Hi, the machine builders we supply keep asking for the same thing: a self-driving four-wheel base for outdoors. It should carry a crate, or whatever they bolt on, around parks, farms and plant yards, so that they needn't develop a chassis. I expect 150 a year. It has to carry 300 kg, usually an 800 by 420 mm crate up to half a metre tall, on a bed no higher than 700 mm. Its sensors must see over that crate. Keep it within 1.8 m long, 1.2 m wide (gateways, also while turning) and 1.7 m high, and under 350 kg empty.

It should do 2.5 m/s on the flat, climb and hold on a short 10° ramp fully laden, cross a 10° side slope, and put one wheel on a 60 mm kerb with all four still on the ground. Leave 130 mm of ground clearance. The centre must turn on a 1.8 m radius without tearing up lawns. It works in rain, dust and winter grit. I want three hours of mixed driving at about walking pace, and one person should have it back at work within five minutes when it runs flat. A dead one must stay put on a slope, yet two people must be able to push it away. Someone walking behind it or loading it needs an emergency stop within reach. Customers' controllers talk CAN, and spare wheels should be the common sort with four studs on a 100 mm circle.

Build cost should come in around 12,000 euros without the navigation sensors. We cut, bend, weld, machine and paint metal in house and do our own assembly. Outside we have regular foundries, forges, moulders, extruders, gear cutters, heat treaters, rubber and foam converters, board makers and the usual component dealers.

The designer's answer:

**What 625 kg on a lawn asks for**

By the model the parts come to 321 kg. With 4 for wires, paint and what sits on the boards I budget 325 kg for the robot, so it weighs 625 kg laden. On 10° the slope takes 625 × 9.81 × sin 10° = 1,065 N. Rolling drag of 3% adds about 180 N. On a 508 mm tyre that is 1,245 × 0.254 = 316 N m at the wheels.

Skid steering is the cheapest way to turn, so I size it first. On the spot, all four tyres slide sideways about 0.43 m from the centre. At a friction of 0.7 that resists with 0.7 × 6,131 × 0.43 = 1,845 N m, or about 1,225 N m at the wheels across a 765 track. That is almost four times the ramp, and it tears the turf. The wheels must steer.

With one steered axle and 20° at the inner wheel, the centre turns on about 855/tan 20° + 300 = 2,650 mm. Steering both axles oppositely gives 427.5/tan 20° + 300 = 1,475 mm. So both steer, and apart from their mountings both can be the same unit, one turned round. At 150 robots that makes 300 axles from one set of jigs, which the cost aim wants.

**Where the bed can go**

A bed slung between the wheels would be pleasantly low. At full lock, though, a tyre sweeps in to about 232 from the centre line. That leaves about 464 for a 420 crate, too little for a frame and clearance beside it. The bed goes above the tyres, with its top at 596. The space between the axles takes the batteries, low down.

The frame is two 40 × 80 × 2 box rails, sawn and MIG-welded to 40 × 40 × 4 cross members. With the payload as one point midway between rocker and rear wheels, each rail sees 2,943 × 0.855/4/2 = 315 N m. That is about 34 MPa, and three times that on a hard bump, against 235. The deck is 6 mm aluminium and weighs 12.7 kg; 4 mm steel would weigh twice that. It is also easy for a customer to drill.

Left loose, a crate could slide up to the hoop and 70 aside, and on a side slope that lifts a rear wheel. So four 3 mm steel angles stand round it, 804 apart along the bed and 424 across. They share eight of the deck's screws and come off for other loads. At the drives' peak a full crate pushes an end stop with 300/625 × 500/0.254 = 945 N. Between its screws that bends the foot to 945 × 470/8/(3 × 34²/6) = 96 MPa, against 235.

**Four wheels on the ground**

One wheel on a 60 kerb tilts its axle 4.5°. Independent suspension all round would need links and a spring at each of four wheels. If both axles rocked freely, the body would fall over sideways. So the front axle rocks on a 30 pin and the rear one is sprung and carries all the roll.

The pin is held still, and the axle beam turns on it in two greased bronze bushes at about 1.5 MPa. Rubber buffers take up from 5.4° and steel cups end the swing at 7.5°.

At the rear, a lower arm and two upper links form a parallelogram on rubber bushes. The lower arm's 40 × 40 × 5 tube is welded between 15 mm plates and resists roll. Two coil-over dampers carry about 1 kN each. Travel is 170 × (sin 8.5° + sin 10°) = 55 mm.

**Driving and steering**

Four hub motors would need four drive channels, and they hang their weight at the wheels. I put one 1 kW servo on each axle, with a bought 28:1 gearbox and differential. That halves the motors, which again serves the price. At 3,000 rpm the wheels turn at 107 rpm, or 2.85 m/s. Each axle gives 84 N m without end and 250 for a short time, so the ramp's 316 lies within the 500 peak but above the 168 continuous rating.

Each motor's brake closes without power. Together they hold 2 × 8 × 28 = 448 N m, where 10° asks 270. A latching lever lifts each brake so that a dead robot can be pushed.

Half shafts with constant-velocity joints pass through the kingpin axis, so each kingpin is split into an upper and a lower pin on taper rollers. At a wheel's 125 N m, the shaft's 18.8 neck sees 16 × 125,000/(π × 18.8³) = 96 MPa, easy for 42CrMo4.

The knuckles are sand-cast ductile iron. 600 a year pays for a pattern but hardly for forging dies. One casting, drafted from a flat parting, serves all four corners, and the steering arms are screwed on.

A 400 W servo on a 50:1 reducer turns a crank and two tie rods on each axle, so suspension travel doesn't steer. I estimate 65 N m at the kingpins while rolling. With the levers measured square to the tie rods, that asks 65 × 75/132 = 37 N m of the crank straight ahead and at most 65 × 75/95 = 51 at lock; it has 60. The hubs carry four M12 studs on 100.

**Keeping power and water apart**

Two 48 V, 24 Ah packs of 13 kg slide out sideways onto their open doors. One pack would need half the fuses, but at 26 kg it is a poor lift. Each pack feeds one axle and they are never joined, so they can be changed one at a time. The electrics stand on a tray above them, held by two thumb screws. Cables leave with their plugs on through split entry frames. The drive motors' cables are tied under a cross member and hang in a slack arc to each axle.

Three stop buttons, two on the tail and one on the mast 963 up, act on two separate loops that cut the torque and drop the brakes. The tail also has CAN and charging sockets.

The lidar stands on a bent-tube hoop and looks out from about 1,450, above a half-metre crate's 1,096. The sensor head's leads run inside the legs.

At this volume I avoid moulds. Covers and fascias are laser-cut and mostly bent sheet. Of the covers, only the sensor shell is plastic, printed in nylon powder. Welded steel is powder-coated. Left square, the cut edges of deck, crate stops and covers would nick hands and shed paint, so they are rounded to 0.5 before painting.

**Putting it together**

Frame, beams, links, bumper and hoop are welded and coated first. Wheel ends are built aside, then fitted to the beams with the kingpins. Both trays go into the frame, then the front axle is pinned and the rear one hung. Fascias, bumper, hoop and cables follow. Packs, doors, deck, crate stops, covers, side rails and wheels come last. For service, packs come out first and then the electrics tray; the deck lifts after twelve screws.

**Check against the brief**

- Payload 300 kg: the rails bear it by the sum above, and the tyres are rated at 250 kg each; axle beams and rear links are to be tested. The crate has 582 between the side rails.
- Length 1,640 of 1,800, height 1,496 of 1,700, bed 596 of 700: met. Width: met, 917 straight and about 1,030 at full lock, of 1,200.
- View over the crate: met for the lidar, which stands about 350 above it; missed for the ground within about 3 m of the tail, which stays hidden. A safety laser scanner rated for outdoors must watch it from the tail, and trip the stop loops when the robot drives towards someone.
- Mass 325 kg of 350: met on the budget, with 25 to spare, out of which the scanners and rail buttons must still come; to be weighed.
- Speed 2.85 m/s against 2.5: met, as the drag's 180 × 0.254 = 46 N m lie within the 168 continuous. Turning radius about 1.5 m against 1.8: met.
- 10° ramp: torque (316 of 500 N m) and holding (270 of 448) met while all four wheels grip; how long the motors bear it is to be tested.
- 60 mm kerb: met for one wheel, which takes 4.5° of the rocker's 7.5. Steps under two diagonal wheels at once would lift one. I estimate 190 MPa in the rocker's cross members when a front wheel hits the step at top speed, against 235, so a test must confirm it.
- Clearance: 153 under the lower grease nipples, less an estimated 15 for the tyres' squash, leaves 138 against 130. That isn't shown, as the 8 between them hang on the estimate and on tyres well inflated. The squash must be measured laden; if it passes 23, flush nipples give back 5.
- 10° side slope: met with the load in the middle, where I estimate that a rear wheel lifts at 0.44 g. The crate stops keep it there. A crate whose foot is smaller than its lid, like the one drawn, can still slide 16 along and 16 aside. Of the 191 that the body has to each side of its middle, this takes at most 16 × 382.5/855 + 16 = 23. That leaves 0.44 × 168/191 = 0.39 g, against tan 10° = 0.18. Missed with any other load pushed up to the hoop and 70 aside: a rear wheel lifts until the rocker's stop takes over. Customers must be told to bolt such loads down in the middle.
- Lawns: steered wheels roll through the bend; steering at a standstill still scrubs, so on grass the controller must steer only while rolling. To be tested.
- Three hours: 2 × 48 × 24 = 2,304 Wh allows 768 W on average. Rolling at 1.5 m/s takes about 275 W at the wheels. To be tested on grass.
- Five-minute restart: packs swap by hand; to be timed. Pushing a dead robot: to be tested.
- Rain, dust and grit: to be tested.
- Stops: missed so far; to be tested with users. The tail's buttons are only 510 up, so someone behind must stoop; from the middle of a side the nearest button is a step away, and from ahead one must reach round the mast. The tail's two must move up to the side rails' rear ends, at about 770, and each rail needs one more at its middle. How their cables cross from the frame to the rails, which unscrew, and join both loops has still to be worked out.
- CAN and wheel studs: met, with an M12 socket on the tail and four studs on 100.
- Cost: not costed. Twin axles, two drive motors and mould-free covers serve it, but the parts must be priced against the 12,000 euros before release.

I accept two weak spots. Empty, the rear keeps only about 7 mm of rebound. The lidar's two close dowels may need fitting now and then.

Two others stay open. An open differential lets a wheel spin on mud or ice, and its axle then neither drives nor holds. On the 10° ramp that leaves 250 N m to climb with, where 316 are needed, and 8 × 28 = 224 to hold with, where 270 are. The gearbox's maker must be asked for a limited-slip differential whose preload makes up both. The tyres pass the side covers by an estimated 5 to 8 mm at the worst corner of travel, which mud or weld distortion can use up, so the covers must be cut back there.

One more I can't accept. The bumper is rigid, without a contact edge, and from top speed the brakes take 625 × 2.85² × 0.254/(2 × 448) = 1.4 m on the flat, so the nose needs such a scanner too; the pair will weigh on the cost. Which scanner to buy, where it sees past bumper and wheels, how far it must look at each speed and how it joins the stop loops have still to be worked out. Down 10° the slope's 270 N m works against the brakes and makes that 625 × 2.85² × 0.254/(2 × 178) = 3.6 m. So the controller keeps to 1.5 m/s downhill, from which it takes 625 × 1.5² × 0.254/(2 × 178) = 1.0 m. Servo brakes are built to hold; how many such stops they bear is to be tested.

The two scanners, the four stop buttons on the rails, the limited-slip differentials and the cut-back covers aren't in the model below yet. I hold back its release until they are.

design.py (build123d, millimetres) builds the pieces and their assembly, and ends with product, the parts list, where each made piece names the folder of its shop programs. Its other words: bodies: what moves as one, the first standing still; joins: how the copies of a body hold; joints: a tree, each at 0 in the pose drawn; stops: copies that meet at the end of a range; loops: pins that close a linkage; couples: gears, screws, belts and cables; rolls: how it runs on the floor; springs: their two ends; order: each copy with the way it comes from, and how far; show: about six seconds of the product at work; along: threaded on before the wire is fixed; bends: pressed aside as the other moves; carries: the load of its use; yearly: how many are made in a year; spec: the ratings, loads, sizes and flows of such a product; drives: what moves each axis; tools: tool points with their payload; harnesses: wires and cables with their ends, holds and runs, cut to length. Part 1 of 4:

FILE: design.py
"""Outdoor cargo robot, 300 kg: two driven and steered axles, the front one rocking, the rear one sprung."""
from contextlib import contextmanager
from math import acos, atan2, cos, degrees, hypot, pi, radians, sin, tan

from build123d import *

# The nose points to -y and the vehicle's left side to +x.

# Running gear
WHEELBASE, TRACK = 855, 765
TYRE_D, TYRE_W, TREAD_SLOTS = 508, 152, 40  # 20x6.00-10
BEAD_R, BEAD_GRIP, RIM_R, RIM_W, SPOKES = 127, 2.6, 139, 114, 8  # rim 10 x 4.5
HUB_Z = TYRE_D / 2
STUD_PCD, STUD_HOLE, STUD_KNURL, WHEEL_PILOT = 100, 12.5, 12.8, 60  # four M12x1.5 studs

# Frame
DECK_Z, DECK_T = 590, 6  # top of the frame; the deck lies on rails, cross members and bulkheads
DECK_TOP = DECK_Z + DECK_T
RAIL_X, RAIL_END = 235, 756
RAIL_W, RAIL_H, RAIL_WALL = 40, 80, 2
RAIL_Z = DECK_Z - RAIL_H
RAIL_IN, RAIL_OUT = RAIL_X - RAIL_W / 2, RAIL_X + RAIL_W / 2
MEMBER, MEMBER_WALL = 40, 4  # square tube of cross members and posts
DECK_SCREW_Y = (-700, -420, -140, 140, 420, 700)
RIVET_NUT_D, CLINCH_D, STANDOFF_D, VENT_D = 9, 5.4, 4.2, 5.5
EDGE_D, EDGE_Z, EDGE_BEND, TUBE_WALL = 25, 579, 50, 2
EDGE_PATH = [(0, -RAIL_END, 0), (0, 770, 0), (0, 770, -130)]
SIDE_X = RAIL_OUT + EDGE_D
END_T, END_PITCH = 8, 30  # nose and tail plates; their screws stand to both sides of the rail
END_Y = RAIL_END + END_T
BOSS_D, BOSS_HOLE, BOSS_THREAD = 18, 18.3, 16

# Battery bay and doors
BAY_X, BAY_Y, BAY_Z, BULKHEAD_T, BAY_T = 322, 130, 174, 5, 3
BAY_OUT = BAY_Y + BULKHEAD_T
FLOOR_Z, DOOR_OPEN = BAY_Z + 25, 90
LINTEL_Z = 480
DOOR_T, DOOR_Y, DOOR_SWING = 2, BAY_OUT + 3, 16
DOOR_PIVOT, STAY_R, PIVOT_HOLE = (310, BAY_Z + DOOR_SWING), 40, 8.3  # x, z; the stay's pin stands above the pivot
RUNNER_Y, RUNNER_T = 100, 4
LOCK_Z, LOCK_D, LOCK_FLATS, CAM_T = 462, 19, 16, 3
GASKET_T, SEAL_GAP, SEAL_LAND = 6, 4, 16  # the foams are squeezed by a third
LOCK_GRIP = DOOR_PIVOT[0] + DOOR_SWING + DOOR_T - BAY_X + BAY_T
PACK_L, PACK_W, PACK_H, PACK_X = 250, 240, 168, 5
PACK_SCREWS = [(PACK_L + 17, y) for y in (-95, 95)]
PACK_PLAY, GUIDE_Z, PACK_STOP_Z = 0.5, FLOOR_Z + 12, FLOOR_Z + 23
PACK_STOP_HOLE, PACK_STOP_HOLE_Y = 80, 58
PACK_SOCKET, PACK_DATA_Y = (PACK_L + 14, 0, 120), -34
LEDGE, LEDGE_T, TRAY_Z, TRAY_T, TRAY_X = 25, 5, 378, 3, 250
TRAY_TOP = TRAY_Z + TRAY_T
TRAY_SCREW_X, TRAY_SCREW_Y = 225, 113  # one thumb screw behind each door

# Electrics
DRIVER_AT, DRIVER_L, DRIVER_W, DRIVER_H = (135, -30), 150, 50, 95
DRIVER_SCREWS = [(x, y) for x in (-81, 81) for y in (-15, 15)]
DRIVER_SUPPLY, DRIVER_CONTROL, TERMINAL_PITCH = (-7, 50), (-7, 82), 14  # y, z on its inner end
CONVERTER_AT = [(0, -88), (0, -30)]
UNIT_SCREWS = [(-33, 0), (33, 0)]
ISOLATOR_AT, ISOLATOR_L, ISOLATOR_POLE = (60, 440), 35, 15  # y, z
RESISTOR_AT, RESISTOR_SCREWS, RESISTOR_LEAD = (-90, 455), [(-115, 0), (115, 0)], (90, -10, 38)  # x, z on a bulkhead
SHIELD_L, SHIELD_REACH, SHIELD_LIP, SHIELD_Z, SHIELD_T = 210, 70, 34, 42, 2
BOARD_T, STANDOFF_L = 1.6, 10
BOARD_Z = TRAY_Z + STANDOFF_L
POWER_BOARD, POWER_BOARD_AT = (240, 110), (80, 60)
POWER_BOARD_HOLES = [(x, y) for x in (-115, 15, 115) for y in (-50, 50)]
# One lane of the power board; the other is its mirror image
LEAD_PAD_D, PLUS_PAD, MINUS_PAD, DRIVER_PADS = 6.5, (92, 22), (108, 38), [(-62, 42), (-62 - TERMINAL_PITCH, 42)]
FUSE_PIN_D, FUSE_PINS = 3.9, [(80 - x, 38) for x in (0, 8.4, 21.1, 29.5)]
CONTACT_PIN_D, CONTACT_PINS = 5, [(-10, 38), (-40, 38)]
CONTROL_BOARD, CONTROL_BOARD_AT = (130, 84), (-135, -58)
CONTROL_BOARD_HOLES = [(x, y) for x in (-60, 0, 60) for y in (-37, 37)]
POWER_CABLE_D, SERVO_CABLE_D, CABLE_D, LOOM_D = 12, 8.5, 7, 4.5
WAY, ENTRY_T, ENTRY_FLANGE = 24, 17, 10  # split cable entries: a square grommet to each way
MOTOR_ENTRY, SIGNAL_ENTRY = (135, 445, 5), (-116, 535, 4)  # x, z, ways
COMB_X, COMB_FINGERS, COMB_REACH = {"front": 120, "rear": 104}, (-24, -8, 8, 24), 32
NOSE_TRAY_Y, NOSE_TRAY_L, NOSE_TRAY_X, NOSE_TRAY_Z = -655, 110, 185, 440
NOSE_TRAY_SCREW_Y = (-35, 35)
COMPUTER_AT, ROUTER_AT, IMU_AT = (-45, 10), (135, 22), (135, -35)
COMPUTER_SCREWS, ROUTER_SOCKETS = [(x, y) for x in (-82, 82) for y in (-25, 25)], [(20, -18), (8, -18)]

# Covers
COVER_T, FASCIA_T = 3, 2
COVER_SCREWS = [(y, 523) for y in (-576, -93, 272, 700)]  # y, z
FASCIA_Y, FASCIA_Z = END_Y + FASCIA_T, 428
NOSE_SCREW_Z, TAIL_SCREW_Z = (445, 535), (448, 572)
LAMP_X, LAMP_Z, LAMP_L, LAMP_H, LAMP_STROKE, LAMP_T = 112, 510, 128, 84, 17, 6
LAMP_ARM = (LAMP_H - LAMP_STROKE) / 2
LAMP_SCREWS, LAMP_LEAD = [(60, -LAMP_ARM), (60, LAMP_ARM)], (25, -LAMP_ARM)
SONAR_X, SONAR_Z = 200, 448
STOP_X, PORT_X, PORT_Z = 170, 30, 465  # tail panel
PANEL_THREAD = 22

# Bumper
BUMPER_D, BUMPER_BEND, BUMPER_Z = 22, 44, (328, 412)
BRACKET_L, BRACKET_W, BRACKET_H, BRACKET_WALL, BRACKET_Z = 90, 60, 100, 4, 370
BRACKET_Y = -END_Y - BRACKET_W / 2
BRACKET_BOLTS = [(x, z) for x in (-END_PITCH, END_PITCH) for z in (-25, 25)]
NOSE_Z = BRACKET_Z - BRACKET_H / 2
BUMPER_Y = -END_Y - BRACKET_W - BUMPER_D / 2
BUMPER_KNEE, BUMPER_X, BUMPER_SWEEP, BUMPER_RETURN = 284, 378, 20, 97
BUMPER_PATH = [(-BUMPER_X, BUMPER_RETURN, 0), (-BUMPER_X, BUMPER_SWEEP, 0), (-BUMPER_KNEE, 0, 0),
               (BUMPER_KNEE, 0, 0), (BUMPER_X, BUMPER_SWEEP, 0), (BUMPER_X, BUMPER_RETURN, 0)]
BUMPER_GAP = BUMPER_Z[1] - BUMPER_Z[0] - BUMPER_D
PLATE_T, FOOT_T = 3, 6

# Hoop and side rails
HOOP_D, HOOP_Y, HOOP_TOP, HOOP_BEND = 32, -790, 1355, 70
HOOP_Z = BRACKET_Z + BRACKET_H / 2 + FOOT_T
HOOP_PATH = [(-RAIL_X, 0, HOOP_Z - HOOP_TOP), (-RAIL_X, 0, 0), (RAIL_X, 0, 0), (RAIL_X, 0, HOOP_Z - HOOP_TOP)]
HOOP_PORT_X, HOOP_PORT_D, CABLE_WAY = 60, 20, 24  # cable entries
STOP_BOX_X, STOP_PORT_Z = -125, 930  # the stop button behind the mast plate, and its cable's way into the leg
BAR_D, CROSSBAR_Z, MAST_PLATE_Z, TAB_Z = 22, (580, 801, 1127), 963, 576
GUARD_D, GUARD_BEND, GUARD_Z, GUARD_H, GUARD_L = 25, 60, 683, 170, 1535
GUARD_LUG_T, GUARD_LUG_Z, GUARD_LUG_Y = 8, 556, (-448, -368, 306, 651)
GUARD_X = SIDE_X + COVER_T + GUARD_LUG_T + GUARD_D / 2
GUARD_POST_Y = (-430, 330)
BOW_PATH = [(0, GUARD_L / 2, -GUARD_H / 2), (0, 0, -GUARD_H / 2), (0, 0, GUARD_H / 2), (0, GUARD_L / 2, GUARD_H / 2)]
CLAMP_L, CLAMP_H, CLAMP_T, CLAMP_GAP = 118, 48, 23, 1
CLAMP_SPAN = GUARD_X - RAIL_X
CLAMP_SCREWS = [(2, -13), (2, 13)]

# Sensor head, from the middle of the pedestal's underside
HEAD_Y, HEAD_W, HEAD_L, HEAD_R, PEDESTAL_T = -758, 190, 140, 14, 17
HEAD_Z = HOOP_TOP + HOOP_D / 2 + FOOT_T
HEAD_HOOP = HOOP_Y - HEAD_Y
HEAD_SCREWS = [(x, HEAD_HOOP + y) for x in (-58, 58) for y in (-17, 17)]
SHELL_H, SHELL_WALL, PEDESTAL_CHAMFER, LEAD_HOLE = 71, 3, 2, 20
SHELL_SCREWS = [(x, y) for x in (-83, 83) for y in (-58, 58)]
LIDAR_D, LIDAR_Y, LIDAR_BASE, LIDAR_BAND, LIDAR_CAP = 90, -20, 25, 63, 14
LIDAR_SCREWS = [(0, -32), (-28, 16), (28, 16)]
LIDAR_DOWELS, LIDAR_LEAD = [(-36, 0), (36, 0)], (0, 30)
CAMERA_Y, DOME_Y = -46, 14
AERIAL_X, AERIAL_Y = 50, 38
CAMERA_SCREWS, DOME_SCREWS, DOME_LEAD = [(-22.5, 0), (22.5, 0)], [(-28, 0), (28, 0)], (0, 24)

# Axle, from its middle; +y points to the middle of the vehicle
KINGPIN_X = 300
BEAM_Y, CHEEK_T, BEAM_TOP, BEAM_SHOULDER, BEAM_END, STRAP_T = 40, 6, 164, 215, 262, 5
BEAM_OUT = BEAM_Y + CHEEK_T
ARCH_X, ARCH_Z = 72, 78
EAR_Z, EAR_T, EAR_R = 69, 12, 32
EAR_OUT = EAR_Z + EAR_T
SHIM_T, KINGPIN_SEAL_T = 0.5, 7  # shims of 0.2 to 1 take up the welded ears and set the bearings
KINGPIN_D, KINGPIN_SPIGOT, KINGPIN_PCD, KINGPIN_FLANGE = 56, 24, 42, 8
TAPER_BORE, TAPER_D, TAPER_W, TAPER_SEAT, TAPER_RELIEF = 17, 40, 13.25, 46, 34  # 30203
KNUCKLE_Y, KNUCKLE_Z, KNUCKLE_R, THROAT_X, THROAT_Z, THROAT_R, DRAFT = 42, 67, 28, 46, 36, 8, 2
BEARING_X, BEARING_BORE, BEARING_D, BEARING_W = 52, 30, 60, 37  # DAC30600037
KNUCKLE_FACE = BEARING_X + BEARING_W
CUP_SEAT, BEARING_SEAT = TAPER_D - 0.03, BEARING_D - 0.03  # P7
RETAINER_BORE, RETAINER_THREAD, ARM_THREAD, LEAD_IN = 52, 12, 18, 0.5
RETAINER_SCREWS = [(y, z) for y in (-29, 29) for z in (-31, 31)]
FLANGE_D, FLANGE_X, FLANGE_FACE, HUB_END, COLLAR_D = 128, 103, 115, 121, 40
SPLINE_MODULE, SPLINE_ANGLE, SPLINE_PLAY = 1.25, 20, 0.05
HUB_SPLINE, SHAFT_SPLINE = (25, 18), (22, 16)  # NF E22-141: size, teeth; 41 MPa on the flanks at a wheel's peak of 125 N m
HUB_BORE = HUB_SPLINE[0] - 2 * SPLINE_MODULE
BELL_R, BELL_MOUTH, CAGE_R, RACE_R, RACE_W = 31, 14, 24, 20, 22  # constant-velocity joints
INNER_JOINT_X, SIDE_GEAR_X, SIDE_GEAR_END = 115, 38, 68
HALF_SHAFT_D, HALF_SHAFT_L = 25, KINGPIN_X - INNER_JOINT_X + RACE_W
SPLINE_L, NECK_D, NECK_L, NECK_SLOPE = 24, 18.8, 12, 6
RING_GROOVE, RING_GROOVE_D, RING_WIRE = (3, 4.7), 16.2, 1.5  # from the shaft's end
BOOT_L, CUFF, BOOT_WALL, BOOT_GRIP = 57, 10, 2.2, 0.2  # from the middle of one cuff to that of the other
GEARBOX_BOLTS = [(x, z) for x in (-88, 88) for z in (-45, 45)]
GEARBOX_FLANGE, MOTOR_X, MOTOR_Y, LAYSHAFT_Y = 10, 20, -120, -68
DRIVE_MOTOR = dict(flange=80, length=200, pilot=70, pcd=90, screw=6, shaft=19)
STEER_MOTOR = dict(flange=60, length=118, pilot=50, pcd=70, screw=5, shaft=14)
MOTOR_FLANGE_T, MOTOR_SHAFT_L = 8, 30
DRIVE_RATIO, FINAL_RATIO, STEER_RATIO = 28, 6, 50
STEER_Y, STEER_Z, REDUCER_L = 128, -30, 122
REDUCER_PILOT, REDUCER_PCD, REDUCER_FLANGE, OUTPUT_PCD, OUTPUT_SPIGOT = 95, 109, 7, 50, 24  # bolt circle of ISO 9409-1-50-7-M6
ARM_T = 10
ARM_Z = -KNUCKLE_Z - ARM_T
ARM_SCREWS = [(x, y) for x in (53, 75) for y in (-28, 28)]
# Ackermann: at full lock the inner wheel turns 20 degrees and the outer 14; tie rod and arm stay 42 degrees from a straight line
ARM_BALL, CRANK_BALL = (-20, 140), (40, 68)
STEER_LOCK, STEER_LIMIT = 30, 29  # of the crank: on the stop bolts, and in the controller
TIE_ROD_L, TIE_ROD_D, TIE_ROD_THREAD = 180, 20, 28
STOP_BOLT, STOP_T, STOP_STAND = (225, 74), 12, 7  # x, y of its tip, which stands this far out of its tab

# Rocker
PIVOT_Z, PIVOT_D, PIVOT_TUBE_D, PIVOT_TUBE_L, PIVOT_SEAT = 122, 30, 50, 104, 36
HANGER_Y, HANGER_T, KEEPER_T, KEEPER_Z = 56, 10, 6, 10
KEEPER_SCREWS = [(-20, KEEPER_Z + 17), (20, KEEPER_Z + 17)]
PIN_D, PIN_FROM, PIN_TO, GREASE_Z, NIPPLE_THREAD = PIVOT_D - 0.05, -68, 82, 14, 9
KEEPER_SLOT = (HANGER_Y + HANGER_T - 0.1, HANGER_Y + HANGER_T + KEEPER_T + 0.3)
ROCK, BUFFER_X, BUFFER_D, BUFFER_H, BUFFER_STUD, PAD_T = 7.5, 168, 30, 20, 20, 8
POST_D, POST_CUP_D, POST_CUP = 50, 36, 12  # the buffer takes up from 5.4 degrees; the rim of its steel cup ends the swing
POST_H = round(RAIL_Z - PAD_T - HUB_Z - PIVOT_Z - (BEAM_TOP - PIVOT_Z) / cos(radians(ROCK)) - (BUFFER_X + POST_D / 2 - 0.5) * tan(radians(ROCK)), 1)

# Rear suspension
LINK_L, LINK_T, LINK_H, LINK_NECK, LINK_TIP = 170, 15, 54, 36, 15
TORSION_W, TORSION_WALL, TORSION_Y = 40, 5, 52  # square tube, this far behind the front pins
LOWER_LINK, UPPER_LINK = (130, 20), (85, 120)  # x, z from the axle's middle
EYE_D, EYE_L, BUSH_D, BUSH_L, LUG_T, LINK_BOLT_HOLE = 48, 38.5, 30, 40, 6, 12.3
LUG_REACH = (WHEELBASE / 2 - BAY_OUT - BEAM_OUT - LINK_L) / 2
LINK_FRONT = BAY_OUT + LUG_REACH
LINK_REAR = LINK_FRONT + LINK_L
DROOP, BUMP, DAMPER_SWAY = -10, 8.5, 0.5  # degrees of the links, and of the dampers
DAMPER_L, DAMPER_EYE, SPRING_FROM, SPRING_L = 254, 24, 42, 176
DAMPER_X = LOWER_LINK[0] + BUSH_L / 2 + LUG_T + DAMPER_EYE / 2
DAMPER_TOP = HUB_Z + LOWER_LINK[1] + DAMPER_L
DAMPER_OUT, DAMPER_IN = (hypot(DAMPER_L - LINK_L * sin(radians(a)), LINK_L * (1 - cos(radians(a)))) - DAMPER_L for a in (DROOP, BUMP))
SPRING_D, SPRING_WIRE, SPRING_COILS, SPRING_FREE = 66, 8.5, 8.5, 207
BUMP_STOP_L, SPRING_GUIDE = 20, 8  # the bump stop gives 8 more under 4 g; the piston never meets its floor
DAMPER_BODY_L = SPRING_FROM + SPRING_L - SPRING_GUIDE - BUMP_STOP_L + DAMPER_IN
HANGER_MEMBER = HANGER_Y + HANGER_T + MEMBER / 2
MEMBER_Y = (-RAIL_END + MEMBER / 2, -WHEELBASE / 2 - HANGER_MEMBER, -WHEELBASE / 2 + HANGER_MEMBER, LINK_REAR, 540, RAIL_END - MEMBER / 2)

CRATE_L, CRATE_W, CRATE_H, CRATE_LID, CRATE_Y = 800, 420, 462, 88, 0
CRATE_PLAY, CRATE_STOP_W, CRATE_STOP_H, CRATE_STOP_T = 2, 34, 30, 3
SIDE_STOP_Y, END_STOP_Y = DECK_SCREW_Y[3:5]  # the crate's stops share these deck screws

CLEAR = {3: 3.4, 4: 4.5, 5: 5.5, 6: 6.6, 8: 9, 10: 11}  # ISO 273 clearance holes
COUNTERBORE, SUNK = {4: 8, 6: 11}, 7
CUT = Mode.SUBTRACT


# Sketches and features that the pieces share

def outline(corners):
    """A polygon; a third number rounds that corner."""
    with BuildSketch() as sketch:
        with BuildLine():
            Polyline([c[:2] for c in corners], close=True)
        make_face()
        for corner in corners:
            if len(corner) == 3:
                fillet(sketch.vertices().sort_by_distance((*corner[:2], 0))[0], corner[2])
    return sketch.sketch


def both_sides(half):
    """The corners of an outline that is symmetric about its upright axis."""
    return [*half, *[(-c[0], *c[1:]) for c in reversed(half)]]


def oblong(u0, u1, v0, v1, r=0):
    return outline([(u, v, r) if r else (u, v) for u, v in ((u0, v0), (u1, v0), (u1, v1), (u0, v1))])


def circles(centres, d):
    with BuildSketch() as sketch:
        with Locations(*centres):
            Circle(d / 2)
    return sketch.sketch


def disc(d, u=0, v=0):
    return circles([(u, v)], d)


def hexagon(across_flats):
    with BuildSketch() as sketch:
        RegularPolygon(across_flats / 2, 6, major_radius=False)
    return sketch.sketch


def slot(length, width, u=0, v=0, angle=0):
    with BuildSketch() as sketch:
        with Locations((u, v)):
            SlotOverall(length, width, rotation=angle)
    return sketch.sketch


def lobe(base, reach, r, tail=0):
    """A lug: a nose of radius r round the origin, whose flanks run to a base that lies reach behind it."""
    slant = radians(degrees(atan2(base / 2, -reach)) - degrees(atan2((reach ** 2 + base ** 2 / 4 - r ** 2) ** 0.5, r)))
    u, v = r * cos(slant), r * sin(slant)
    back = [(-reach - tail, base / 2), (-reach - tail, -base / 2)] if tail else []
    with BuildSketch() as sketch:
        with BuildLine():
            Polyline((u, v), (-reach, base / 2), *back, (-reach, -base / 2), (u, -v))
            ThreePointArc((u, -v), (r, 0), (u, v))
        make_face()
    return sketch.sketch


def folded(path, t, r):
    """Section of bent sheet: path is one face, the metal lies to its left, r is the inner radius."""
    points = [Vector(*p) for p in path]
    headings = [(b - a).normalized() for a, b in zip(points, points[1:])]
    near, far = [], []
    for point, a, b in zip(points, [headings[0], *headings], [*headings, headings[-1]]):
        other = point + Vector(-a.Y - b.Y, a.X + b.X) * (t / (1 + a.dot(b)))
        turn = a.cross(b).Z
        radii = [(), ()] if abs(turn) < 1e-9 else [(r + t,), (r,)] if turn > 0 else [(r,), (r + t,)]
        near.append((point.X, point.Y, *radii[0]))
        far.append((other.X, other.Y, *radii[1]))
    return outline(near + far[::-1])


def box_section(w, h, wall):
    with BuildSketch() as sketch:
        RectangleRounded(w, h, 2 * wall)
        RectangleRounded(w - 2 * wall, h - 2 * wall, wall, mode=CUT)
    return sketch.sketch


def ring(d, bore):
    with BuildSketch() as sketch:
        Circle(d / 2)
        Circle(bore / 2, mode=CUT)
    return sketch.sketch


def bolt_circle(pcd, count=4, start=45, u=0, v=0):
    return [(u + pcd / 2 * cos(radians(start + k * 360 / count)), v + pcd / 2 * sin(radians(start + k * 360 / count))) for k in range(count)]


def along_z(sketch, z0, z1, mode=Mode.ADD):
    """Extrudes a sketch in (x, y)."""
    extrude(Plane.XY.offset(z0) * sketch, amount=z1 - z0, dir=(0, 0, 1), mode=mode)


def along_y(sketch, y0, y1, mode=Mode.ADD):
    """Extrudes a sketch in (x, z)."""
    extrude(Plane.XZ.offset(-y0) * sketch, amount=y1 - y0, dir=(0, 1, 0), mode=mode)


def along_x(sketch, x0, x1, mode=Mode.ADD):
    """Extrudes a sketch in (y, z)."""
    extrude(Plane.YZ.offset(x0) * sketch, amount=x1 - x0, dir=(1, 0, 0), mode=mode)


def turned(profile, mode=Mode.ADD, at=Plane.XY):
    """Revolves corners (diameter, z) about z; a third number chamfers that corner."""
    points, corners = [Vector(c[0] / 2, c[1]) for c in profile], []
    for k, (corner, point) in enumerate(zip(profile, points)):
        beside = (points[k - 1], points[(k + 1) % len(points)])
        corners += [point + (p - point).normalized() * corner[2] for p in beside] if len(corner) == 3 else [point]
    revolve(at * (Plane.XZ * outline([(c.X, c.Y) for c in corners])), Axis(at.origin, at.z_dir), mode=mode)


def tapped(face, centres, d, pitch, depth):
    """Blind threads into a face, drilled three pitches deeper."""
    core, drilled = round(d - pitch + 0.01, 1), depth + 3 * pitch
    for centre in centres:
        turned([(0, 0), (d, 0), (d, -depth), (core, -depth), (core, -drilled), (0, -drilled - core / 2 * tan(radians(20)))],
               CUT, Plane(face.from_local_coords(centre), face.x_dir, face.z_dir))


def bent_tube(path, d, bend):
    with BuildLine(mode=Mode.PRIVATE) as centre:
        FilletPolyline(*path, radius=bend)
    sweep(Plane(path[0], z_dir=Vector(path[1]) - Vector(path[0])) * ring(d, d - 2 * TUBE_WALL), path=centre.wire())


def spline(size, teeth, hub=False):
    """Corners of an NF E22-141 shaft, or of the hole for it; the involute flanks are straight"""
    pitch, angle = SPLINE_MODULE * teeth, radians(SPLINE_ANGLE)
    thickness = SPLINE_MODULE * pi / 2 + (size - pitch - 0.4 * SPLINE_MODULE) * tan(angle) - (0 if hub else SPLINE_PLAY)
    root, tip = (size - 2 * SPLINE_MODULE, size + 0.1 * SPLINE_MODULE) if hub else (size - 2.4 * SPLINE_MODULE, size - 0.2 * SPLINE_MODULE)

    def corner(tooth, d, side):
        pressure = acos(pitch * cos(angle) / d)
        turn = 2 * pi * (tooth + 0.5) / teeth + side * (thickness / pitch + tan(angle) - angle - tan(pressure) + pressure)
        return d / 2 * cos(turn), d / 2 * sin(turn)

    return [corner(tooth, d, side) for tooth in range(teeth) for d, side in ((root, -1), (tip, -1), (tip, 1), (root, 1))]


def keyed_hole(u, v):
    """IEC 60947-5-1: 22.3 with a notch of 3.2 that keeps the switch from turning."""
    return disc(PANEL_THREAD + 0.3, u, v) + oblong(u - 1.6, u + 1.6, v, v + 13)


def ways(entry):
    """x of each way of a cable entry."""
    x, _, count = entry
    return [x + WAY * (k - (count - 1) / 2) for k in range(count)]


def entry_screws(x, z, count):
    return [(x + a * (WAY * count / 2 + 10), z + b * WAY / 2) for a in (-1, 1) for b in (-1, 1)]


# Frame

def make_frame_rail():
    with BuildPart() as rail:
        along_y(box_section(RAIL_W, RAIL_H, RAIL_WALL), -RAIL_END, RAIL_END)
        along_z(circles([(0, y) for y in DECK_SCREW_Y], RIVET_NUT_D), 0, RAIL_H, CUT)
        along_z(circles([(0, NOSE_TRAY_Y + y) for y in NOSE_TRAY_SCREW_Y], RIVET_NUT_D), -RAIL_H, 0, CUT)
        along_x(circles([(y, GUARD_LUG_Z - RAIL_Z - RAIL_H / 2) for y in GUARD_LUG_Y], BOSS_HOLE), -RAIL_W, RAIL_W, CUT)
    return rail.part


def make_cross_member():
    with BuildPart() as member:
        along_x(box_section(MEMBER, MEMBER, MEMBER_WALL), -RAIL_IN, RAIL_IN)
        along_z(disc(VENT_D), -MEMBER, 0, CUT)  # vent
    return member.part


def make_nose_post():
    with BuildPart() as post:
        along_z(box_section(MEMBER, MEMBER, MEMBER_WALL), 0, RAIL_Z - NOSE_Z)
    return post.part


def make_edge_tube():
    with BuildPart() as tube:
        bent_tube(EDGE_PATH, EDGE_D, EDGE_BEND)
    return tube.part


def make_nose_plate():
    """Closes a rail's front end and carries bumper, fascia and hoop; +x is outboard."""
    half, notch, sonar = 41, SONAR_X - RAIL_X + 14, SONAR_Z - NOSE_Z
    with BuildPart() as plate:
        along_y(outline([(-half, 0, 4), (half, 0, 4), (half, DECK_Z - NOSE_Z - 2, 4), (-half, DECK_Z - NOSE_Z - 2, 4),
                         (-half, sonar + 16), (notch, sonar + 16, 5), (notch, sonar - 16, 5), (-half, sonar - 16)]), -END_T / 2, END_T / 2)
        along_y(circles([(x, BRACKET_H / 2 + z) for x, z in BRACKET_BOLTS], CLEAR[8]), -END_T, END_T, CUT)
        along_y(disc(8, END_PITCH, TAB_Z - NOSE_Z), -END_T, END_T, CUT)
        along_y(circles([(END_PITCH, z - NOSE_Z) for z in NOSE_SCREW_Z], 6), -END_T, END_T, CUT)
    return plate.part


def make_tail_plate():
    with BuildPart() as plate:
        along_y(oblong(-41, 18, -74, RAIL_H - 2, 4), -END_T / 2, END_T / 2)
        along_y(circles([(-END_PITCH, z - RAIL_Z) for z in TAIL_SCREW_Z], 6), -END_T, END_T, CUT)
    return plate.part


def make_cover_boss():
    with BuildPart() as boss:
        turned([(8, 0), (BOSS_D, 0, 0.5), (BOSS_D, EDGE_D, 0.5), (8, EDGE_D)])
    return boss.part


def make_rail_boss():
    """Welded into both walls of the frame rail, so that a lean on the side rail doesn't dent one."""
    with BuildPart() as boss:
        turned([(0, -RAIL_W), (BOSS_D, -RAIL_W, 1.5), (BOSS_D, EDGE_D, 0.5), (0, EDGE_D)])
        tapped(Plane.XY.offset(EDGE_D), [(0, 0)], 8, 1.25, BOSS_THREAD)
    return boss.part


def make_bulkhead():
    """Heights count from the floor."""
    with BuildPart() as wall:
        along_y(outline(both_sides([(BAY_X, BAY_Z + DOOR_T, 12), (BAY_X, RAIL_Z, 6), (RAIL_IN, RAIL_Z), (RAIL_IN, DECK_Z)])), -BULKHEAD_T, 0)
        along_y(circles([(s * DOOR_PIVOT[0], DOOR_PIVOT[1] + z) for s in (-1, 1) for z in (0, STAY_R)], 6), -BULKHEAD_T, 0, CUT)
        for x, z, count in (MOTOR_ENTRY, SIGNAL_ENTRY):  # windows that pass the cables with their plugs on
            along_y(oblong(x - WAY * count / 2 + 1, x + WAY * count / 2 - 1, z - WAY / 2 + 1, z + WAY / 2 - 1, 3), -BULKHEAD_T, 0, CUT)
            along_y(circles(entry_screws(x, z, count), 5), -BULKHEAD_T, 0, CUT)
        along_y(circles(shifted(RESISTOR_SCREWS, RESISTOR_AT), 5), -BULKHEAD_T, 0, CUT)
    return wall.part


def make_bay_floor():
    with BuildPart() as floor:
        along_z(oblong(-BAY_X, BAY_X, -BAY_Y, BAY_Y), -BAY_T, 0)
        along_z(circles([(s * (PACK_X + x), y) for s in (-1, 1) for x, y in PACK_SCREWS], RIVET_NUT_D), -BAY_T, 0, CUT)
    return floor.part


def make_pack_stop():
    """The web between the packs, which braces the bay against the rear links' thrust; against it, a pack's feet lie over their nuts."""
    top, notch_y, notch_z = TRAY_Z - LEDGE_T - PACK_STOP_Z, BAY_Y - 2 * LEDGE_T, TRAY_Z - LEDGE - 1 - PACK_STOP_Z
    with BuildPart() as stop:
        along_x(outline(both_sides([(BAY_Y, 0, 2), (BAY_Y, notch_z), (notch_y, notch_z, 5), (notch_y, top)])), -PACK_X, PACK_X)
        along_x(circles([(s * PACK_STOP_HOLE_Y, top / 2) for s in (-1, 1)], PACK_STOP_HOLE), -PACK_X, PACK_X, CUT)
    return stop.part


def make_pack_guide():
    """Along a bulkhead, with a lead-in at each door."""
    with BuildPart() as guide:
        along_z(outline(both_sides([(295, 0), (295, 2), (PACK_L, BAY_Y - PACK_W / 2 - PACK_PLAY)])), 0, STRAP_T)
    return guide.part


def make_seal_frame():
    """Lines the bay's mouth, below the top of the frame."""
    with BuildPart() as frame:
        along_z(oblong(-RAIL_IN, RAIL_IN, -BAY_Y, BAY_Y), -BAY_T, 0)
        along_z(oblong(SEAL_LAND - RAIL_IN, RAIL_IN - SEAL_LAND, SEAL_LAND - BAY_Y, BAY_Y - SEAL_LAND, 6), -BAY_T, 0, CUT)
    return frame.part


def make_bay_lintel():
    """Roofs the bay outboard of the rail; the door's cam catches behind its flange."""
    with BuildPart() as lintel:
        along_y(folded([(0, LINTEL_Z - RAIL_Z), (0, 0), (RAIL_X - BAY_X, 0)], BAY_T, BAY_T), -BAY_Y, BAY_Y)
    return lintel.part


def make_tray_ledge():
    with BuildPart() as ledge:
        along_x(outline([(0, 0), (LEDGE, 0), (LEDGE, LEDGE_T), (LEDGE_T, LEDGE_T), (LEDGE_T, LEDGE), (0, LEDGE)]), -TRAY_X, TRAY_X)
        along_z(disc(6, -TRAY_SCREW_X, BAY_Y - TRAY_SCREW_Y), 0, LEDGE_T, CUT)
    return ledge.part


def make_heat_shield():
    """About a braking resistor's middle; +y is up. It screens the cable entry above, and leads the hot air out at its ends."""
    with BuildPart() as shield:
        along_x(folded([(SHIELD_Z, 0), (SHIELD_Z, SHIELD_REACH), (SHIELD_Z - SHIELD_LIP, SHIELD_REACH)], SHIELD_T, SHIELD_T), -SHIELD_L / 2, SHIELD_L / 2)
    return shield.part


def make_rocker_hanger():
    top = DECK_Z - HUB_Z - PIVOT_Z - 10
    with BuildPart() as hanger:
        along_y(outline(both_sides([(34, -36, 25), (85, top - 34), (85, top, 5)])), 0, HANGER_T)
        along_y(disc(PIVOT_D), 0, HANGER_T, CUT)
        along_y(circles(KEEPER_SCREWS, 8), 0, HANGER_T, CUT)
    return hanger.part


def make_hanger_web():
    with BuildPart() as web:
        along_x(oblong(-HANGER_Y, HANGER_Y, 0, 130), -LUG_T / 2, LUG_T / 2)
        along_x(disc(50, 0, 65), -LUG_T, LUG_T, CUT)
    return web.part


def make_buffer_pad():
    with BuildPart() as pad:
        along_z(lobe(130, RAIL_IN - BUFFER_X, 30, RAIL_W - 8), 0, PAD_T)
        along_z(disc(BOSS_HOLE), 0, PAD_T, CUT)
    return pad.part


def make_buffer_post():
    floor = POST_H - POST_CUP
    with BuildPart() as post:
        turned([(0, 2 - PAD_T), (BOSS_D, 2 - PAD_T, 1), (BOSS_D, 0), (POST_D, 0, 1), (POST_D, POST_H, 0.5), (POST_CUP_D, POST_H), (POST_CUP_D, floor), (0, floor)])
        tapped(Plane.XY.offset(floor), [(0, 0)], 8, 1.25, BUFFER_STUD + 3)
    return post.part


def make_link_lug():
    with BuildPart() as lug:
        along_z(lobe(60, LUG_REACH, 19), -LUG_T / 2, LUG_T / 2)
        along_z(disc(LINK_BOLT_HOLE), -LUG_T, LUG_T, CUT)
    return lug.part


def make_damper_lug():
    with BuildPart() as lug:
        along_z(lobe(MEMBER, DECK_Z - MEMBER - DAMPER_TOP, 18), -LUG_T / 2, LUG_T / 2)
        along_z(disc(LINK_BOLT_HOLE), -LUG_T, LUG_T, CUT)
    return lug.part


def make_cable_comb():
    """Welded under a cross member; a cable is tied to each finger."""
    with BuildPart() as comb:
        along_z(oblong(COMB_FINGERS[0] - 6, COMB_FINGERS[-1] + 6, 0, MEMBER / 2 + 2, 2), -PLATE_T, 0)
        for x in COMB_FINGERS:
            along_z(oblong(x - 3, x + 3, MEMBER / 2, COMB_REACH + 10), -PLATE_T, 0)
            along_z(slot(11, 5, x, COMB_REACH + 10), -PLATE_T, 0)
    return comb.part


# Deck, crate stops and covers. Their cut edges are rounded to 0.5 before painting; the rounding is left out

def make_deck():
    with BuildPart() as deck:
        along_z(oblong(-RAIL_OUT - 3, RAIL_OUT + 3, -FASCIA_Y, FASCIA_Y, 6), 0, DECK_T)
        along_z(circles([(s * RAIL_X, y) for s in (-1, 1) for y in DECK_SCREW_Y], CLEAR[6]), 0, DECK_T, CUT)
    return deck.part


def make_deck_seal():
    """Stuck under the deck; it lies on the seal frame."""
    with BuildPart() as seal:
        for inset, mode in ((4, Mode.ADD), (SEAL_LAND - 2, CUT)):
            x, y = RAIL_IN - inset, BAY_Y - inset
            along_z(oblong(-x, x, -y, y, 3), -GASKET_T, 0, mode)
    return seal.part


def crate_stop(screw_x, screw_y):
    """An angle on two of the deck's screws; its upright faces the crate at y = 0."""
    half = screw_x + 15
    along_x(folded([(0, CRATE_STOP_H), (0, 0), (CRATE_STOP_W, 0)], CRATE_STOP_T, CRATE_STOP_T), -half, half)
    along_y(outline([(-half, 0), (half, 0), (half, CRATE_STOP_H, 10), (-half, CRATE_STOP_H, 10)]), 0, CRATE_STOP_W, Mode.INTERSECT)
    along_z(circles([(-screw_x, screw_y), (screw_x, screw_y)], CLEAR[6]), 0, CRATE_STOP_T, CUT)


def make_end_stop():
    with BuildPart() as stop:
        crate_stop(RAIL_X, END_STOP_Y - CRATE_L / 2 - CRATE_PLAY)
    return stop.part


def make_side_stop():
    with BuildPart() as stop:
        crate_stop(SIDE_STOP_Y, RAIL_X - CRATE_W / 2 - CRATE_PLAY)
    return stop.part


def make_side_cover():
    """Heights count from the floor."""
    top, door, tail = 570, DOOR_Y + 2, 738
    with BuildPart() as cover:
        along_x(outline([(-FASCIA_Y, top, 3), (-FASCIA_Y, 553, 3), (-658, 536, 6), (-652, 471, 4), (-door, 484, 3), (-door, RAIL_Z + 2),
                         (tail, RAIL_Z + 2, 6), (tail, top, 22)]), -COVER_T / 2, COVER_T / 2)
        along_x(outline([(-632, 465), (-562, 524, 130), (-370, 550, 480), (-240, 515, 400), (-150, 476), (-150, 465)]), -COVER_T, COVER_T, CUT)
        along_x(circles(COVER_SCREWS + [(y, GUARD_LUG_Z) for y in GUARD_LUG_Y], CLEAR[8]), -COVER_T, COVER_T, CUT)
    return cover.part


def lock_section(play=0):
    """Double D, 19 by 16."""
    return disc(LOCK_D + play) & oblong(-LOCK_D, LOCK_D, -(LOCK_FLATS + play) / 2, (LOCK_FLATS + play) / 2)


def make_battery_door():
    """About its pivot. Open, it lies level, with the ends of its two slots on the stay pins."""
    face, top, flange, heel = DOOR_SWING + DOOR_T, RAIL_Z - DOOR_PIVOT[1], 12, STAY_R + 14
    play = degrees((PIVOT_HOLE - 8) / 2 / STAY_R)
    with BuildSketch() as stay:
        SlotArc(Edge.make_circle(STAY_R, start_angle=88, end_angle=90 + DOOR_OPEN - play), PIVOT_HOLE)
    with BuildPart() as door:
        along_z(folded([(-heel, -DOOR_Y), (face, -DOOR_Y), (face, DOOR_Y), (-heel, DOOR_Y)], DOOR_T, DOOR_T), -DOOR_SWING, top)
        along_y(outline([(face, -DOOR_SWING), (face, top), (-flange, top), (-flange, heel, 6), (-heel, heel, 34), (-heel, -DOOR_SWING, 8)]),
                -DOOR_Y, DOOR_Y, Mode.INTERSECT)
        along_y(stay.sketch, -DOOR_Y, DOOR_Y, CUT)  # quadrant stays
        along_y(disc(PIVOT_HOLE), -DOOR_Y, DOOR_Y, CUT)
        along_x(outline(both_sides([(58, top - 14, 6), (74, top + 2)])), 0, face, CUT)  # finger notch
        along_x(Pos(0, LOCK_Z - DOOR_PIVOT[1]) * lock_section(0.2).rotate(Axis.Z, 90), 0, face, CUT)
    return door.part


def make_door_runner():
    """About the door's pivot. On the open door it stands 1 above the bay's floor, and the pack slides out on it."""
    edge = DOOR_PIVOT[1] - FLOOR_Z - 1
    with BuildPart() as runner:
        along_y(outline([(DOOR_SWING, 20), (DOOR_SWING, 280), (edge + 8, 280, 3), (edge, 260, 20), (edge, 40, 20), (edge + 4, 20, 2)]),
                -RUNNER_T / 2, RUNNER_T / 2)
    return runner.part


def make_door_gasket():
    top = LINTEL_Z - DOOR_PIVOT[1] + 13
    with BuildPart() as gasket:
        along_x(oblong(-BAY_OUT + 1, BAY_OUT - 1, 6, top, 4), DOOR_SWING - GASKET_T, DOOR_SWING)
        along_x(oblong(-BAY_OUT + 11, BAY_OUT - 11, 16, top - 10, 3), 0, DOOR_SWING, CUT)
    return gasket.part


def lamp_holes(y0, y1):
    along_y(circles([(s * (LAMP_X + u), LAMP_Z + v) for s in (-1, 1) for u, v in LAMP_SCREWS], CLEAR[4]), y0, y1, CUT)
    along_y(circles([(s * (LAMP_X + LAMP_LEAD[0]), LAMP_Z + s * LAMP_LEAD[1]) for s in (-1, 1)], 10), y0, y1, CUT)


def make_nose_fascia():
    """The front face lies on y = 0; heights count from the floor."""
    depth, cheek_top = 120, 564
    with BuildPart() as fascia:
        along_z(folded([(-SIDE_X, depth), (-SIDE_X, 0), (SIDE_X, 0), (SIDE_X, depth)], FASCIA_T, FASCIA_T), FASCIA_Z, cheek_top)
        along_y(outline(both_sides([(SIDE_X - 5, cheek_top), (SIDE_X - 5, DECK_Z, 8)])), 0, FASCIA_T)
        along_x(outline([(22, FASCIA_Z), (depth, FASCIA_Z), (depth, 468), (48, 468, 8)]), -SIDE_X, SIDE_X, CUT)
        for y, top in ((26, 538), (58, 533), (90, 528)):  # louvres
            along_x(oblong(y - 7, y + 7, 480, top, 5), -SIDE_X, SIDE_X, CUT)
        along_y(slot(200, 9, 0, 548), 0, FASCIA_T, CUT)
        for s in (-1, 1):  # air inlets
            along_y(outline([(s * 112, 458, 3), (s * 182, 458, 3), (s * 182, 437, 3), (s * 130, 437, 3)]), 0, FASCIA_T, CUT)
            along_y(disc(18.2, s * SONAR_X, SONAR_Z), 0, FASCIA_T, CUT)
            along_y(circles([(s * (RAIL_X + END_PITCH), z) for z in NOSE_SCREW_Z], CLEAR[6]), 0, FASCIA_T, CUT)
            along_y(disc(CLEAR[8], s * (RAIL_X + END_PITCH), TAB_Z), 0, FASCIA_T, CUT)
        lamp_holes(0, FASCIA_T)
    return fascia.part


def make_name_plate():
    with BuildPart() as plate:
        along_z(outline(both_sides([(56, -13, 3), (66, 13, 3)])), 0, COVER_T)
    return plate.part


def make_tail_fascia():
    """The port panel, seen from behind; heights count from the floor."""
    with BuildPart() as fascia:
        along_x(folded([(0, DECK_Z), (0, FASCIA_Z), (40, FASCIA_Z)], FASCIA_T, FASCIA_T), -RAIL_OUT + 1, RAIL_OUT - 1)
        for s in (-1, 1):
            along_y(keyed_hole(s * STOP_X, LAMP_Z), 0, FASCIA_T, CUT)
            along_y(keyed_hole(s * PORT_X, PORT_Z), 0, FASCIA_T, CUT)
            along_y(circles([(s * (RAIL_X - END_PITCH), z) for z in TAIL_SCREW_Z], CLEAR[6]), 0, FASCIA_T, CUT)
        lamp_holes(0, FASCIA_T)
    return fascia.part


def make_skid_plate():
    with BuildPart() as skid:
        along_x(folded([(-22, 0), (22, 0), (82, -132), (160, -132)], PLATE_T, PLATE_T), -220, 220)
        along_z(circles([(s * (RAIL_X - END_PITCH), 0) for s in (-1, 1)], CLEAR[8]), 0, PLATE_T, CUT)
    return skid.part


# Bumper

def make_bumper_tube():
    with BuildPart() as tube:
        bent_tube(BUMPER_PATH, BUMPER_D, BUMPER_BEND)
    return tube.part


def make_bumper_bracket():
    with BuildPart() as bracket:
        along_x(box_section(BRACKET_W, BRACKET_H, BRACKET_WALL), -BRACKET_L / 2, BRACKET_L / 2)
        along_y(circles(BRACKET_BOLTS, CLEAR[8]), 0, BRACKET_W, CUT)
        along_z(circles([(-END_PITCH, 0), (END_PITCH, 0)], CLEAR[8]), -BRACKET_H, BRACKET_H, CUT)
        along_z(disc(CABLE_WAY, 0, HOOP_Y - BRACKET_Y), 0, BRACKET_H, CUT)  # cable way
    return bracket.part


def make_bumper_plate():
    with BuildPart() as plate:
        along_y(oblong(-260, 260, 0, BUMPER_GAP, 2), -PLATE_T / 2, PLATE_T / 2)
    return plate.part


def make_bumper_stay():
    with BuildPart() as stay:
        along_y(outline([(5, 0), (22, 0), (61, BUMPER_GAP), (44, BUMPER_GAP)]), -STRAP_T / 2, STRAP_T / 2)
    return stay.part


def make_bumper_post():
    with BuildPart() as post:
        along_x(oblong(-38, -4, 0, BUMPER_GAP, 2), -STRAP_T / 2, STRAP_T / 2)
    return post.part


# Hoop, side rails and sensor head

def make_hoop():
    with BuildPart() as hoop:
        bent_tube(HOOP_PATH, HOOP_D, HOOP_BEND)
        along_y(circles([(-HOOP_PORT_X, 0), (HOOP_PORT_X, 0)], HOOP_PORT_D), 0, HOOP_D, CUT)
        along_y(disc(HOOP_PORT_D, -RAIL_X, STOP_PORT_Z - HOOP_TOP), 0, HOOP_D, CUT)
    return hoop.part


def make_crossbar():
    with BuildPart() as bar:
        along_x(ring(BAR_D, BAR_D - 2 * TUBE_WALL), -RAIL_X + 12, RAIL_X - 12)
        along_z(circles([(-RAIL_X, 0), (RAIL_X, 0)], HOOP_D), -BAR_D, BAR_D, CUT)
    return bar.part


def make_mast_plate():
    edge = RAIL_X - HOOP_D / 2
    with BuildPart() as plate:
        along_y(outline(both_sides([(140, -51, 60), (edge, -73), (edge, 73), (140, 51, 60)])), -PLATE_T / 2, PLATE_T / 2)
        along_y(circles([(STOP_BOX_X, z) for z, _ in UNIT_SCREWS], 4), -PLATE_T, PLATE_T, CUT)
    return plate.part


def make_hoop_foot():
    with BuildPart() as foot:
        along_z(oblong(-BRACKET_L / 2, BRACKET_L / 2, -26, 22, 8), 0, FOOT_T)
        along_z(circles([(s * END_PITCH, BRACKET_Y - HOOP_Y) for s in (-1, 1)], CLEAR[8]), 0, FOOT_T, CUT)
        along_z(disc(CABLE_WAY), 0, FOOT_T, CUT)
    return foot.part


def make_hoop_tab():
    with BuildPart() as tab:
        along_z(oblong(-12, END_PITCH + 13, -14, 14, 6), 0, END_T)
        along_z(disc(CLEAR[8], END_PITCH), 0, END_T, CUT)
    return tab.part


def make_head_plate():
    with BuildPart() as plate:
        along_z(oblong(-70, 70, HEAD_HOOP - 27, HEAD_HOOP + 27, 6), -FOOT_T, 0)
        along_z(circles(HEAD_SCREWS, 6), -FOOT_T, 0, CUT)
    return plate.part


def make_rail_bow():
    with BuildPart() as bow:
        bent_tube(BOW_PATH, GUARD_D, GUARD_BEND)
    return bow.part


def make_rail_post():
    with BuildPart() as post:
        along_x(ring(BAR_D, BAR_D - 2 * TUBE_WALL), -GUARD_H / 2 + 7, GUARD_H / 2 - 7)
        along_z(circles([(-GUARD_H / 2, 0), (GUARD_H / 2, 0)], GUARD_D), -BAR_D, BAR_D, CUT)
    return post.part


def make_rail_lug():
    with BuildPart() as lug:
        along_z(oblong(-12, GUARD_Z - GUARD_H / 2 - GUARD_LUG_Z + 7, -17, 17, 6), 0, GUARD_LUG_T)
        along_z(disc(CLEAR[8]), 0, GUARD_LUG_T, CUT)
    return lug.part


def clamp_half():
    """The axes of hoop leg and rail lie in z = 0; the gap lets the screws squeeze both."""
    along_z(oblong(-CLAMP_L / 2, CLAMP_L / 2, -CLAMP_H / 2, CLAMP_H / 2, 8), CLAMP_GAP, CLAMP_GAP + CLAMP_T)
    along_y(disc(HOOP_D, -CLAMP_SPAN / 2), -CLAMP_H, CLAMP_H, CUT)
    along_y(disc(GUARD_D, CLAMP_SPAN / 2), -CLAMP_H, CLAMP_H, CUT)


def make_clamp_cap():
    with BuildPart() as cap:
        clamp_half()
        with Locations(*[(x, y, CLAMP_GAP + CLAMP_T) for x, y in CLAMP_SCREWS]):
            CounterBoreHole(CLEAR[6] / 2, COUNTERBORE[6] / 2, SUNK)
    return cap.part


def make_clamp_back():
    with BuildPart() as back:
        clamp_half()
        along_z(circles(CLAMP_SCREWS, 6), 0, CLAMP_GAP + CLAMP_T, CUT)
    return back.part

def make_lidar_pedestal():
    with BuildPart() as pedestal:
        along_z(oblong(-HEAD_W / 2, HEAD_W / 2, -HEAD_L / 2, HEAD_L / 2, HEAD_R), 0, PEDESTAL_T)
        chamfer(pedestal.edges().group_by(Axis.Z)[-1], PEDESTAL_CHAMFER)
        with Locations(*[(x, y, PEDESTAL_T) for x, y in HEAD_SCREWS]):
            CounterBoreHole(CLEAR[6] / 2, COUNTERBORE[6] / 2, SUNK)
        with Locations(*[(x, y, PEDESTAL_T) for x, y in SHELL_SCREWS]):
            CounterBoreHole(CLEAR[4] / 2, COUNTERBORE[4] / 2, SUNK)
        screws = [(x, LIDAR_Y + y) for x, y in LIDAR_SCREWS]
        along_z(circles(screws, CLEAR[4]), 0, PEDESTAL_T, CUT)
        along_z(circles(screws, COUNTERBORE[4]), 0, SUNK, CUT)
        along_z(circles([(x, LIDAR_Y + y) for x, y in LIDAR_DOWELS], 4), 0, PEDESTAL_T, CUT)
        along_z(disc(LEAD_HOLE, LIDAR_LEAD[0], LIDAR_Y + LIDAR_LEAD[1]), 0, PEDESTAL_T, CUT)
    return pedestal.part


def make_head_shell():
    def section(z, half_width, front, back, inset):
        return Plane.XY.offset(z) * oblong(inset - half_width, half_width - inset, front + inset, back - inset, HEAD_R - inset)

    belt, rim, keel = -26, (HEAD_W / 2 - 1, -HEAD_L / 2 + 1, HEAD_L / 2 - 1), (68, -63, 58)
    with BuildPart() as shell:
        for inset, mode in ((0, Mode.ADD), (SHELL_WALL, CUT)):
            loft([section(inset - SHELL_H, *keel, inset), section(belt, *rim, inset)], mode=mode)
            extrude(section(belt, *rim, inset), amount=-belt, dir=(0, 0, 1), mode=mode)
        for x, y in SHELL_SCREWS:
            along_z(disc(17, x, y), belt + 4, 0)
        along_z(circles(SHELL_SCREWS, 5), -10, 0, CUT)  # heat-set inserts M4
        along_x(slot(2 * (HEAD_Z - HOOP_TOP) + HOOP_D + 1, HOOP_D + 1, HEAD_HOOP, 0, 90), -HEAD_W, HEAD_W, CUT)
        along_y(slot(82, 17, 0, SHELL_WALL - SHELL_H + 12.5), -HEAD_L, CAMERA_Y, CUT)  # camera window
        along_z(circles([(x, CAMERA_Y + y) for x, y in CAMERA_SCREWS] + [(x, DOME_Y + y) for x, y in DOME_SCREWS], CLEAR[4]), -SHELL_H, belt, CUT)
        along_z(disc(LEAD_HOLE, DOME_LEAD[0], DOME_Y + DOME_LEAD[1]), -SHELL_H, belt, CUT)
        along_z(circles([(-55, 0), (55, 0)], 4), -SHELL_H, belt, CUT)  # drains
    return shell.part


# Axle beam

REDUCER_SCREWS = bolt_circle(REDUCER_PCD, 8, 22.5)
OUTPUT_DOWEL, *OUTPUT_SCREWS = bolt_circle(OUTPUT_PCD, 8, 90)


def make_axle_cheek():
    with BuildPart() as cheek:
        along_y(outline(both_sides([(ARCH_X, ARCH_Z, 12), (ARCH_X, -EAR_OUT, 4), (BEAM_END, -EAR_OUT),
                                    (BEAM_END, EAR_OUT), (BEAM_SHOULDER + 3, BEAM_TOP, 12)])), 0, CHEEK_T)
        along_y(disc(PIVOT_TUBE_D + 0.3, 0, PIVOT_Z), 0, CHEEK_T, CUT)
        along_y(circles(GEARBOX_BOLTS, CLEAR[8]), 0, CHEEK_T, CUT)
        for x, z, d in ((210, 0, 36), (165, 110, 50)):  # lightening holes
            along_y(circles([(-x, z), (x, z)], d), 0, CHEEK_T, CUT)
    return cheek.part


def make_axle_ear():
    with BuildPart() as ear:
        along_z(lobe(2 * BEAM_Y, KINGPIN_X - BEAM_END, EAR_R, 62), 0, EAR_T)
        along_z(disc(KINGPIN_SPIGOT), 0, EAR_T, CUT)
        along_z(circles(bolt_circle(KINGPIN_PCD, 3, 0), 6), 0, EAR_T, CUT)
    return ear.part


def make_axle_strap():
    with BuildPart() as strap:
        along_y(folded([(BEAM_SHOULDER, EAR_OUT), (BEAM_SHOULDER, BEAM_TOP), (-BEAM_SHOULDER, BEAM_TOP), (-BEAM_SHOULDER, EAR_OUT)], STRAP_T, 8), -BEAM_Y, BEAM_Y)
    return strap.part


def make_axle_web():
    with BuildPart() as web:
        along_z(oblong(-125, 125, -BEAM_Y, BEAM_Y, 2), 0, STRAP_T)
    return web.part


def make_steering_bracket():
    """About the reducer's axis; the reducer's flange bears on z = 0 from below."""
    root, tip, half, height, nose = BEAM_OUT - STEER_Y, 30, ARCH_X + 9, 74, 64
    with BuildPart() as bracket:
        along_y(folded([(-half, height), (-half, 0), (half, 0), (half, height)], CHEEK_T, 8), root, tip)
        along_z(disc(2 * nose), 0, CHEEK_T)
        along_x(outline([(-30, height), (tip, 42), (tip, height)]), -half, half, CUT)
        along_z(oblong(-61, 61, root - 10, -60, 4), 0, CHEEK_T, CUT)  # clears the differential
        along_z(disc(REDUCER_PILOT + 0.3), 0, CHEEK_T, CUT)
        along_z(circles(REDUCER_SCREWS, 5), 0, CHEEK_T, CUT)
    return bracket.part


def make_stop_tab():
    """About its stop bolt; +x points away from the axle's cheek, +y up."""
    root, foot = BEAM_OUT - STOP_BOLT[1], -EAR_OUT - ARM_Z - ARM_T / 2
    with BuildPart() as tab:
        along_z(outline([(root, foot), (14, -16, 10), (14, 12, 10), (root, 34)]), 0, STOP_T)
        along_z(disc(10), 0, STOP_T, CUT)
    return tab.part


# Wheel end

def knuckle_casting(stock=0):
    """Parted at y = 0."""
    along_z(lobe(2 * KNUCKLE_Y, THROAT_X, KNUCKLE_R, KNUCKLE_FACE + stock - THROAT_X).rotate(Axis.Z, 180), -KNUCKLE_Z - stock, KNUCKLE_Z + stock)
    throat = Plane.XZ * oblong(-2 * KNUCKLE_R, THROAT_X - 2, -THROAT_Z, THROAT_Z, THROAT_R)
    extrude(throat, amount=KNUCKLE_Y, taper=-DRAFT, both=True, mode=CUT)


def make_knuckle():
    """About the kingpin; the wheel's axis is +x."""
    with BuildPart() as knuckle:
        knuckle_casting()
        for face in (Plane.XY, Plane.YX):
            turned([(0, TAPER_SEAT - 3), (TAPER_RELIEF, TAPER_SEAT - 3), (TAPER_RELIEF, TAPER_SEAT), (CUP_SEAT, TAPER_SEAT),
                    (CUP_SEAT, KNUCKLE_Z - LEAD_IN), (TAPER_D + 2 * LEAD_IN, KNUCKLE_Z), (0, KNUCKLE_Z)], CUT, face)
        turned([(0, THROAT_X - 4), (RETAINER_BORE, THROAT_X - 4), (RETAINER_BORE, BEARING_X), (BEARING_SEAT, BEARING_X),
                (BEARING_SEAT, KNUCKLE_FACE - LEAD_IN), (BEARING_D + 2 * LEAD_IN, KNUCKLE_FACE), (0, KNUCKLE_FACE)], CUT, Plane.YZ)
        tapped(Plane.YZ.offset(KNUCKLE_FACE), RETAINER_SCREWS, 6, 1, RETAINER_THREAD)
        tapped(Plane((0, 0, -KNUCKLE_Z), (1, 0, 0), (0, 0, -1)), ARM_SCREWS, 10, 1.5, ARM_THREAD)
    return knuckle.part


def make_kingpin():
    """The flange bears on its shim, z = 0; the spigot's shoulder presses on the bearing's cone. Grease runs down the bore, back through the rollers and out under the seal."""
    shoulder, thread_end = TAPER_SEAT + TAPER_W - EAR_OUT - SHIM_T, KINGPIN_FLANGE - NIPPLE_THREAD
    with BuildPart() as pin:
        turned([(7, shoulder - 12), (TAPER_BORE - 0.02, shoulder - 12, 1), (TAPER_BORE - 0.02, shoulder), (KINGPIN_SPIGOT - 0.04, shoulder, 0.5),
                (KINGPIN_SPIGOT - 0.04, 0), (KINGPIN_D, 0, 0.5), (KINGPIN_D, KINGPIN_FLANGE, 1), (8, KINGPIN_FLANGE), (8, thread_end), (7, thread_end)])  # M8x1
        along_z(circles(bolt_circle(KINGPIN_PCD, 3, 0), CLEAR[6]), 0, KINGPIN_FLANGE, CUT)
    return pin.part


def make_kingpin_shim():
    with BuildPart() as shim:
        along_z(ring(KINGPIN_D, KINGPIN_SPIGOT + 0.5), 0, SHIM_T)
        along_z(circles(bolt_circle(KINGPIN_PCD, 3, 0), CLEAR[6]), 0, SHIM_T, CUT)
    return shim.part


def make_bearing_retainer():
    with BuildPart() as plate:
        along_z(oblong(-40, 40, -42, 42, 10), 0, PLATE_T)
        along_z(disc(RETAINER_BORE), 0, PLATE_T, CUT)
        along_z(circles(RETAINER_SCREWS, CLEAR[6]), 0, PLATE_T, CUT)
    return plate.part
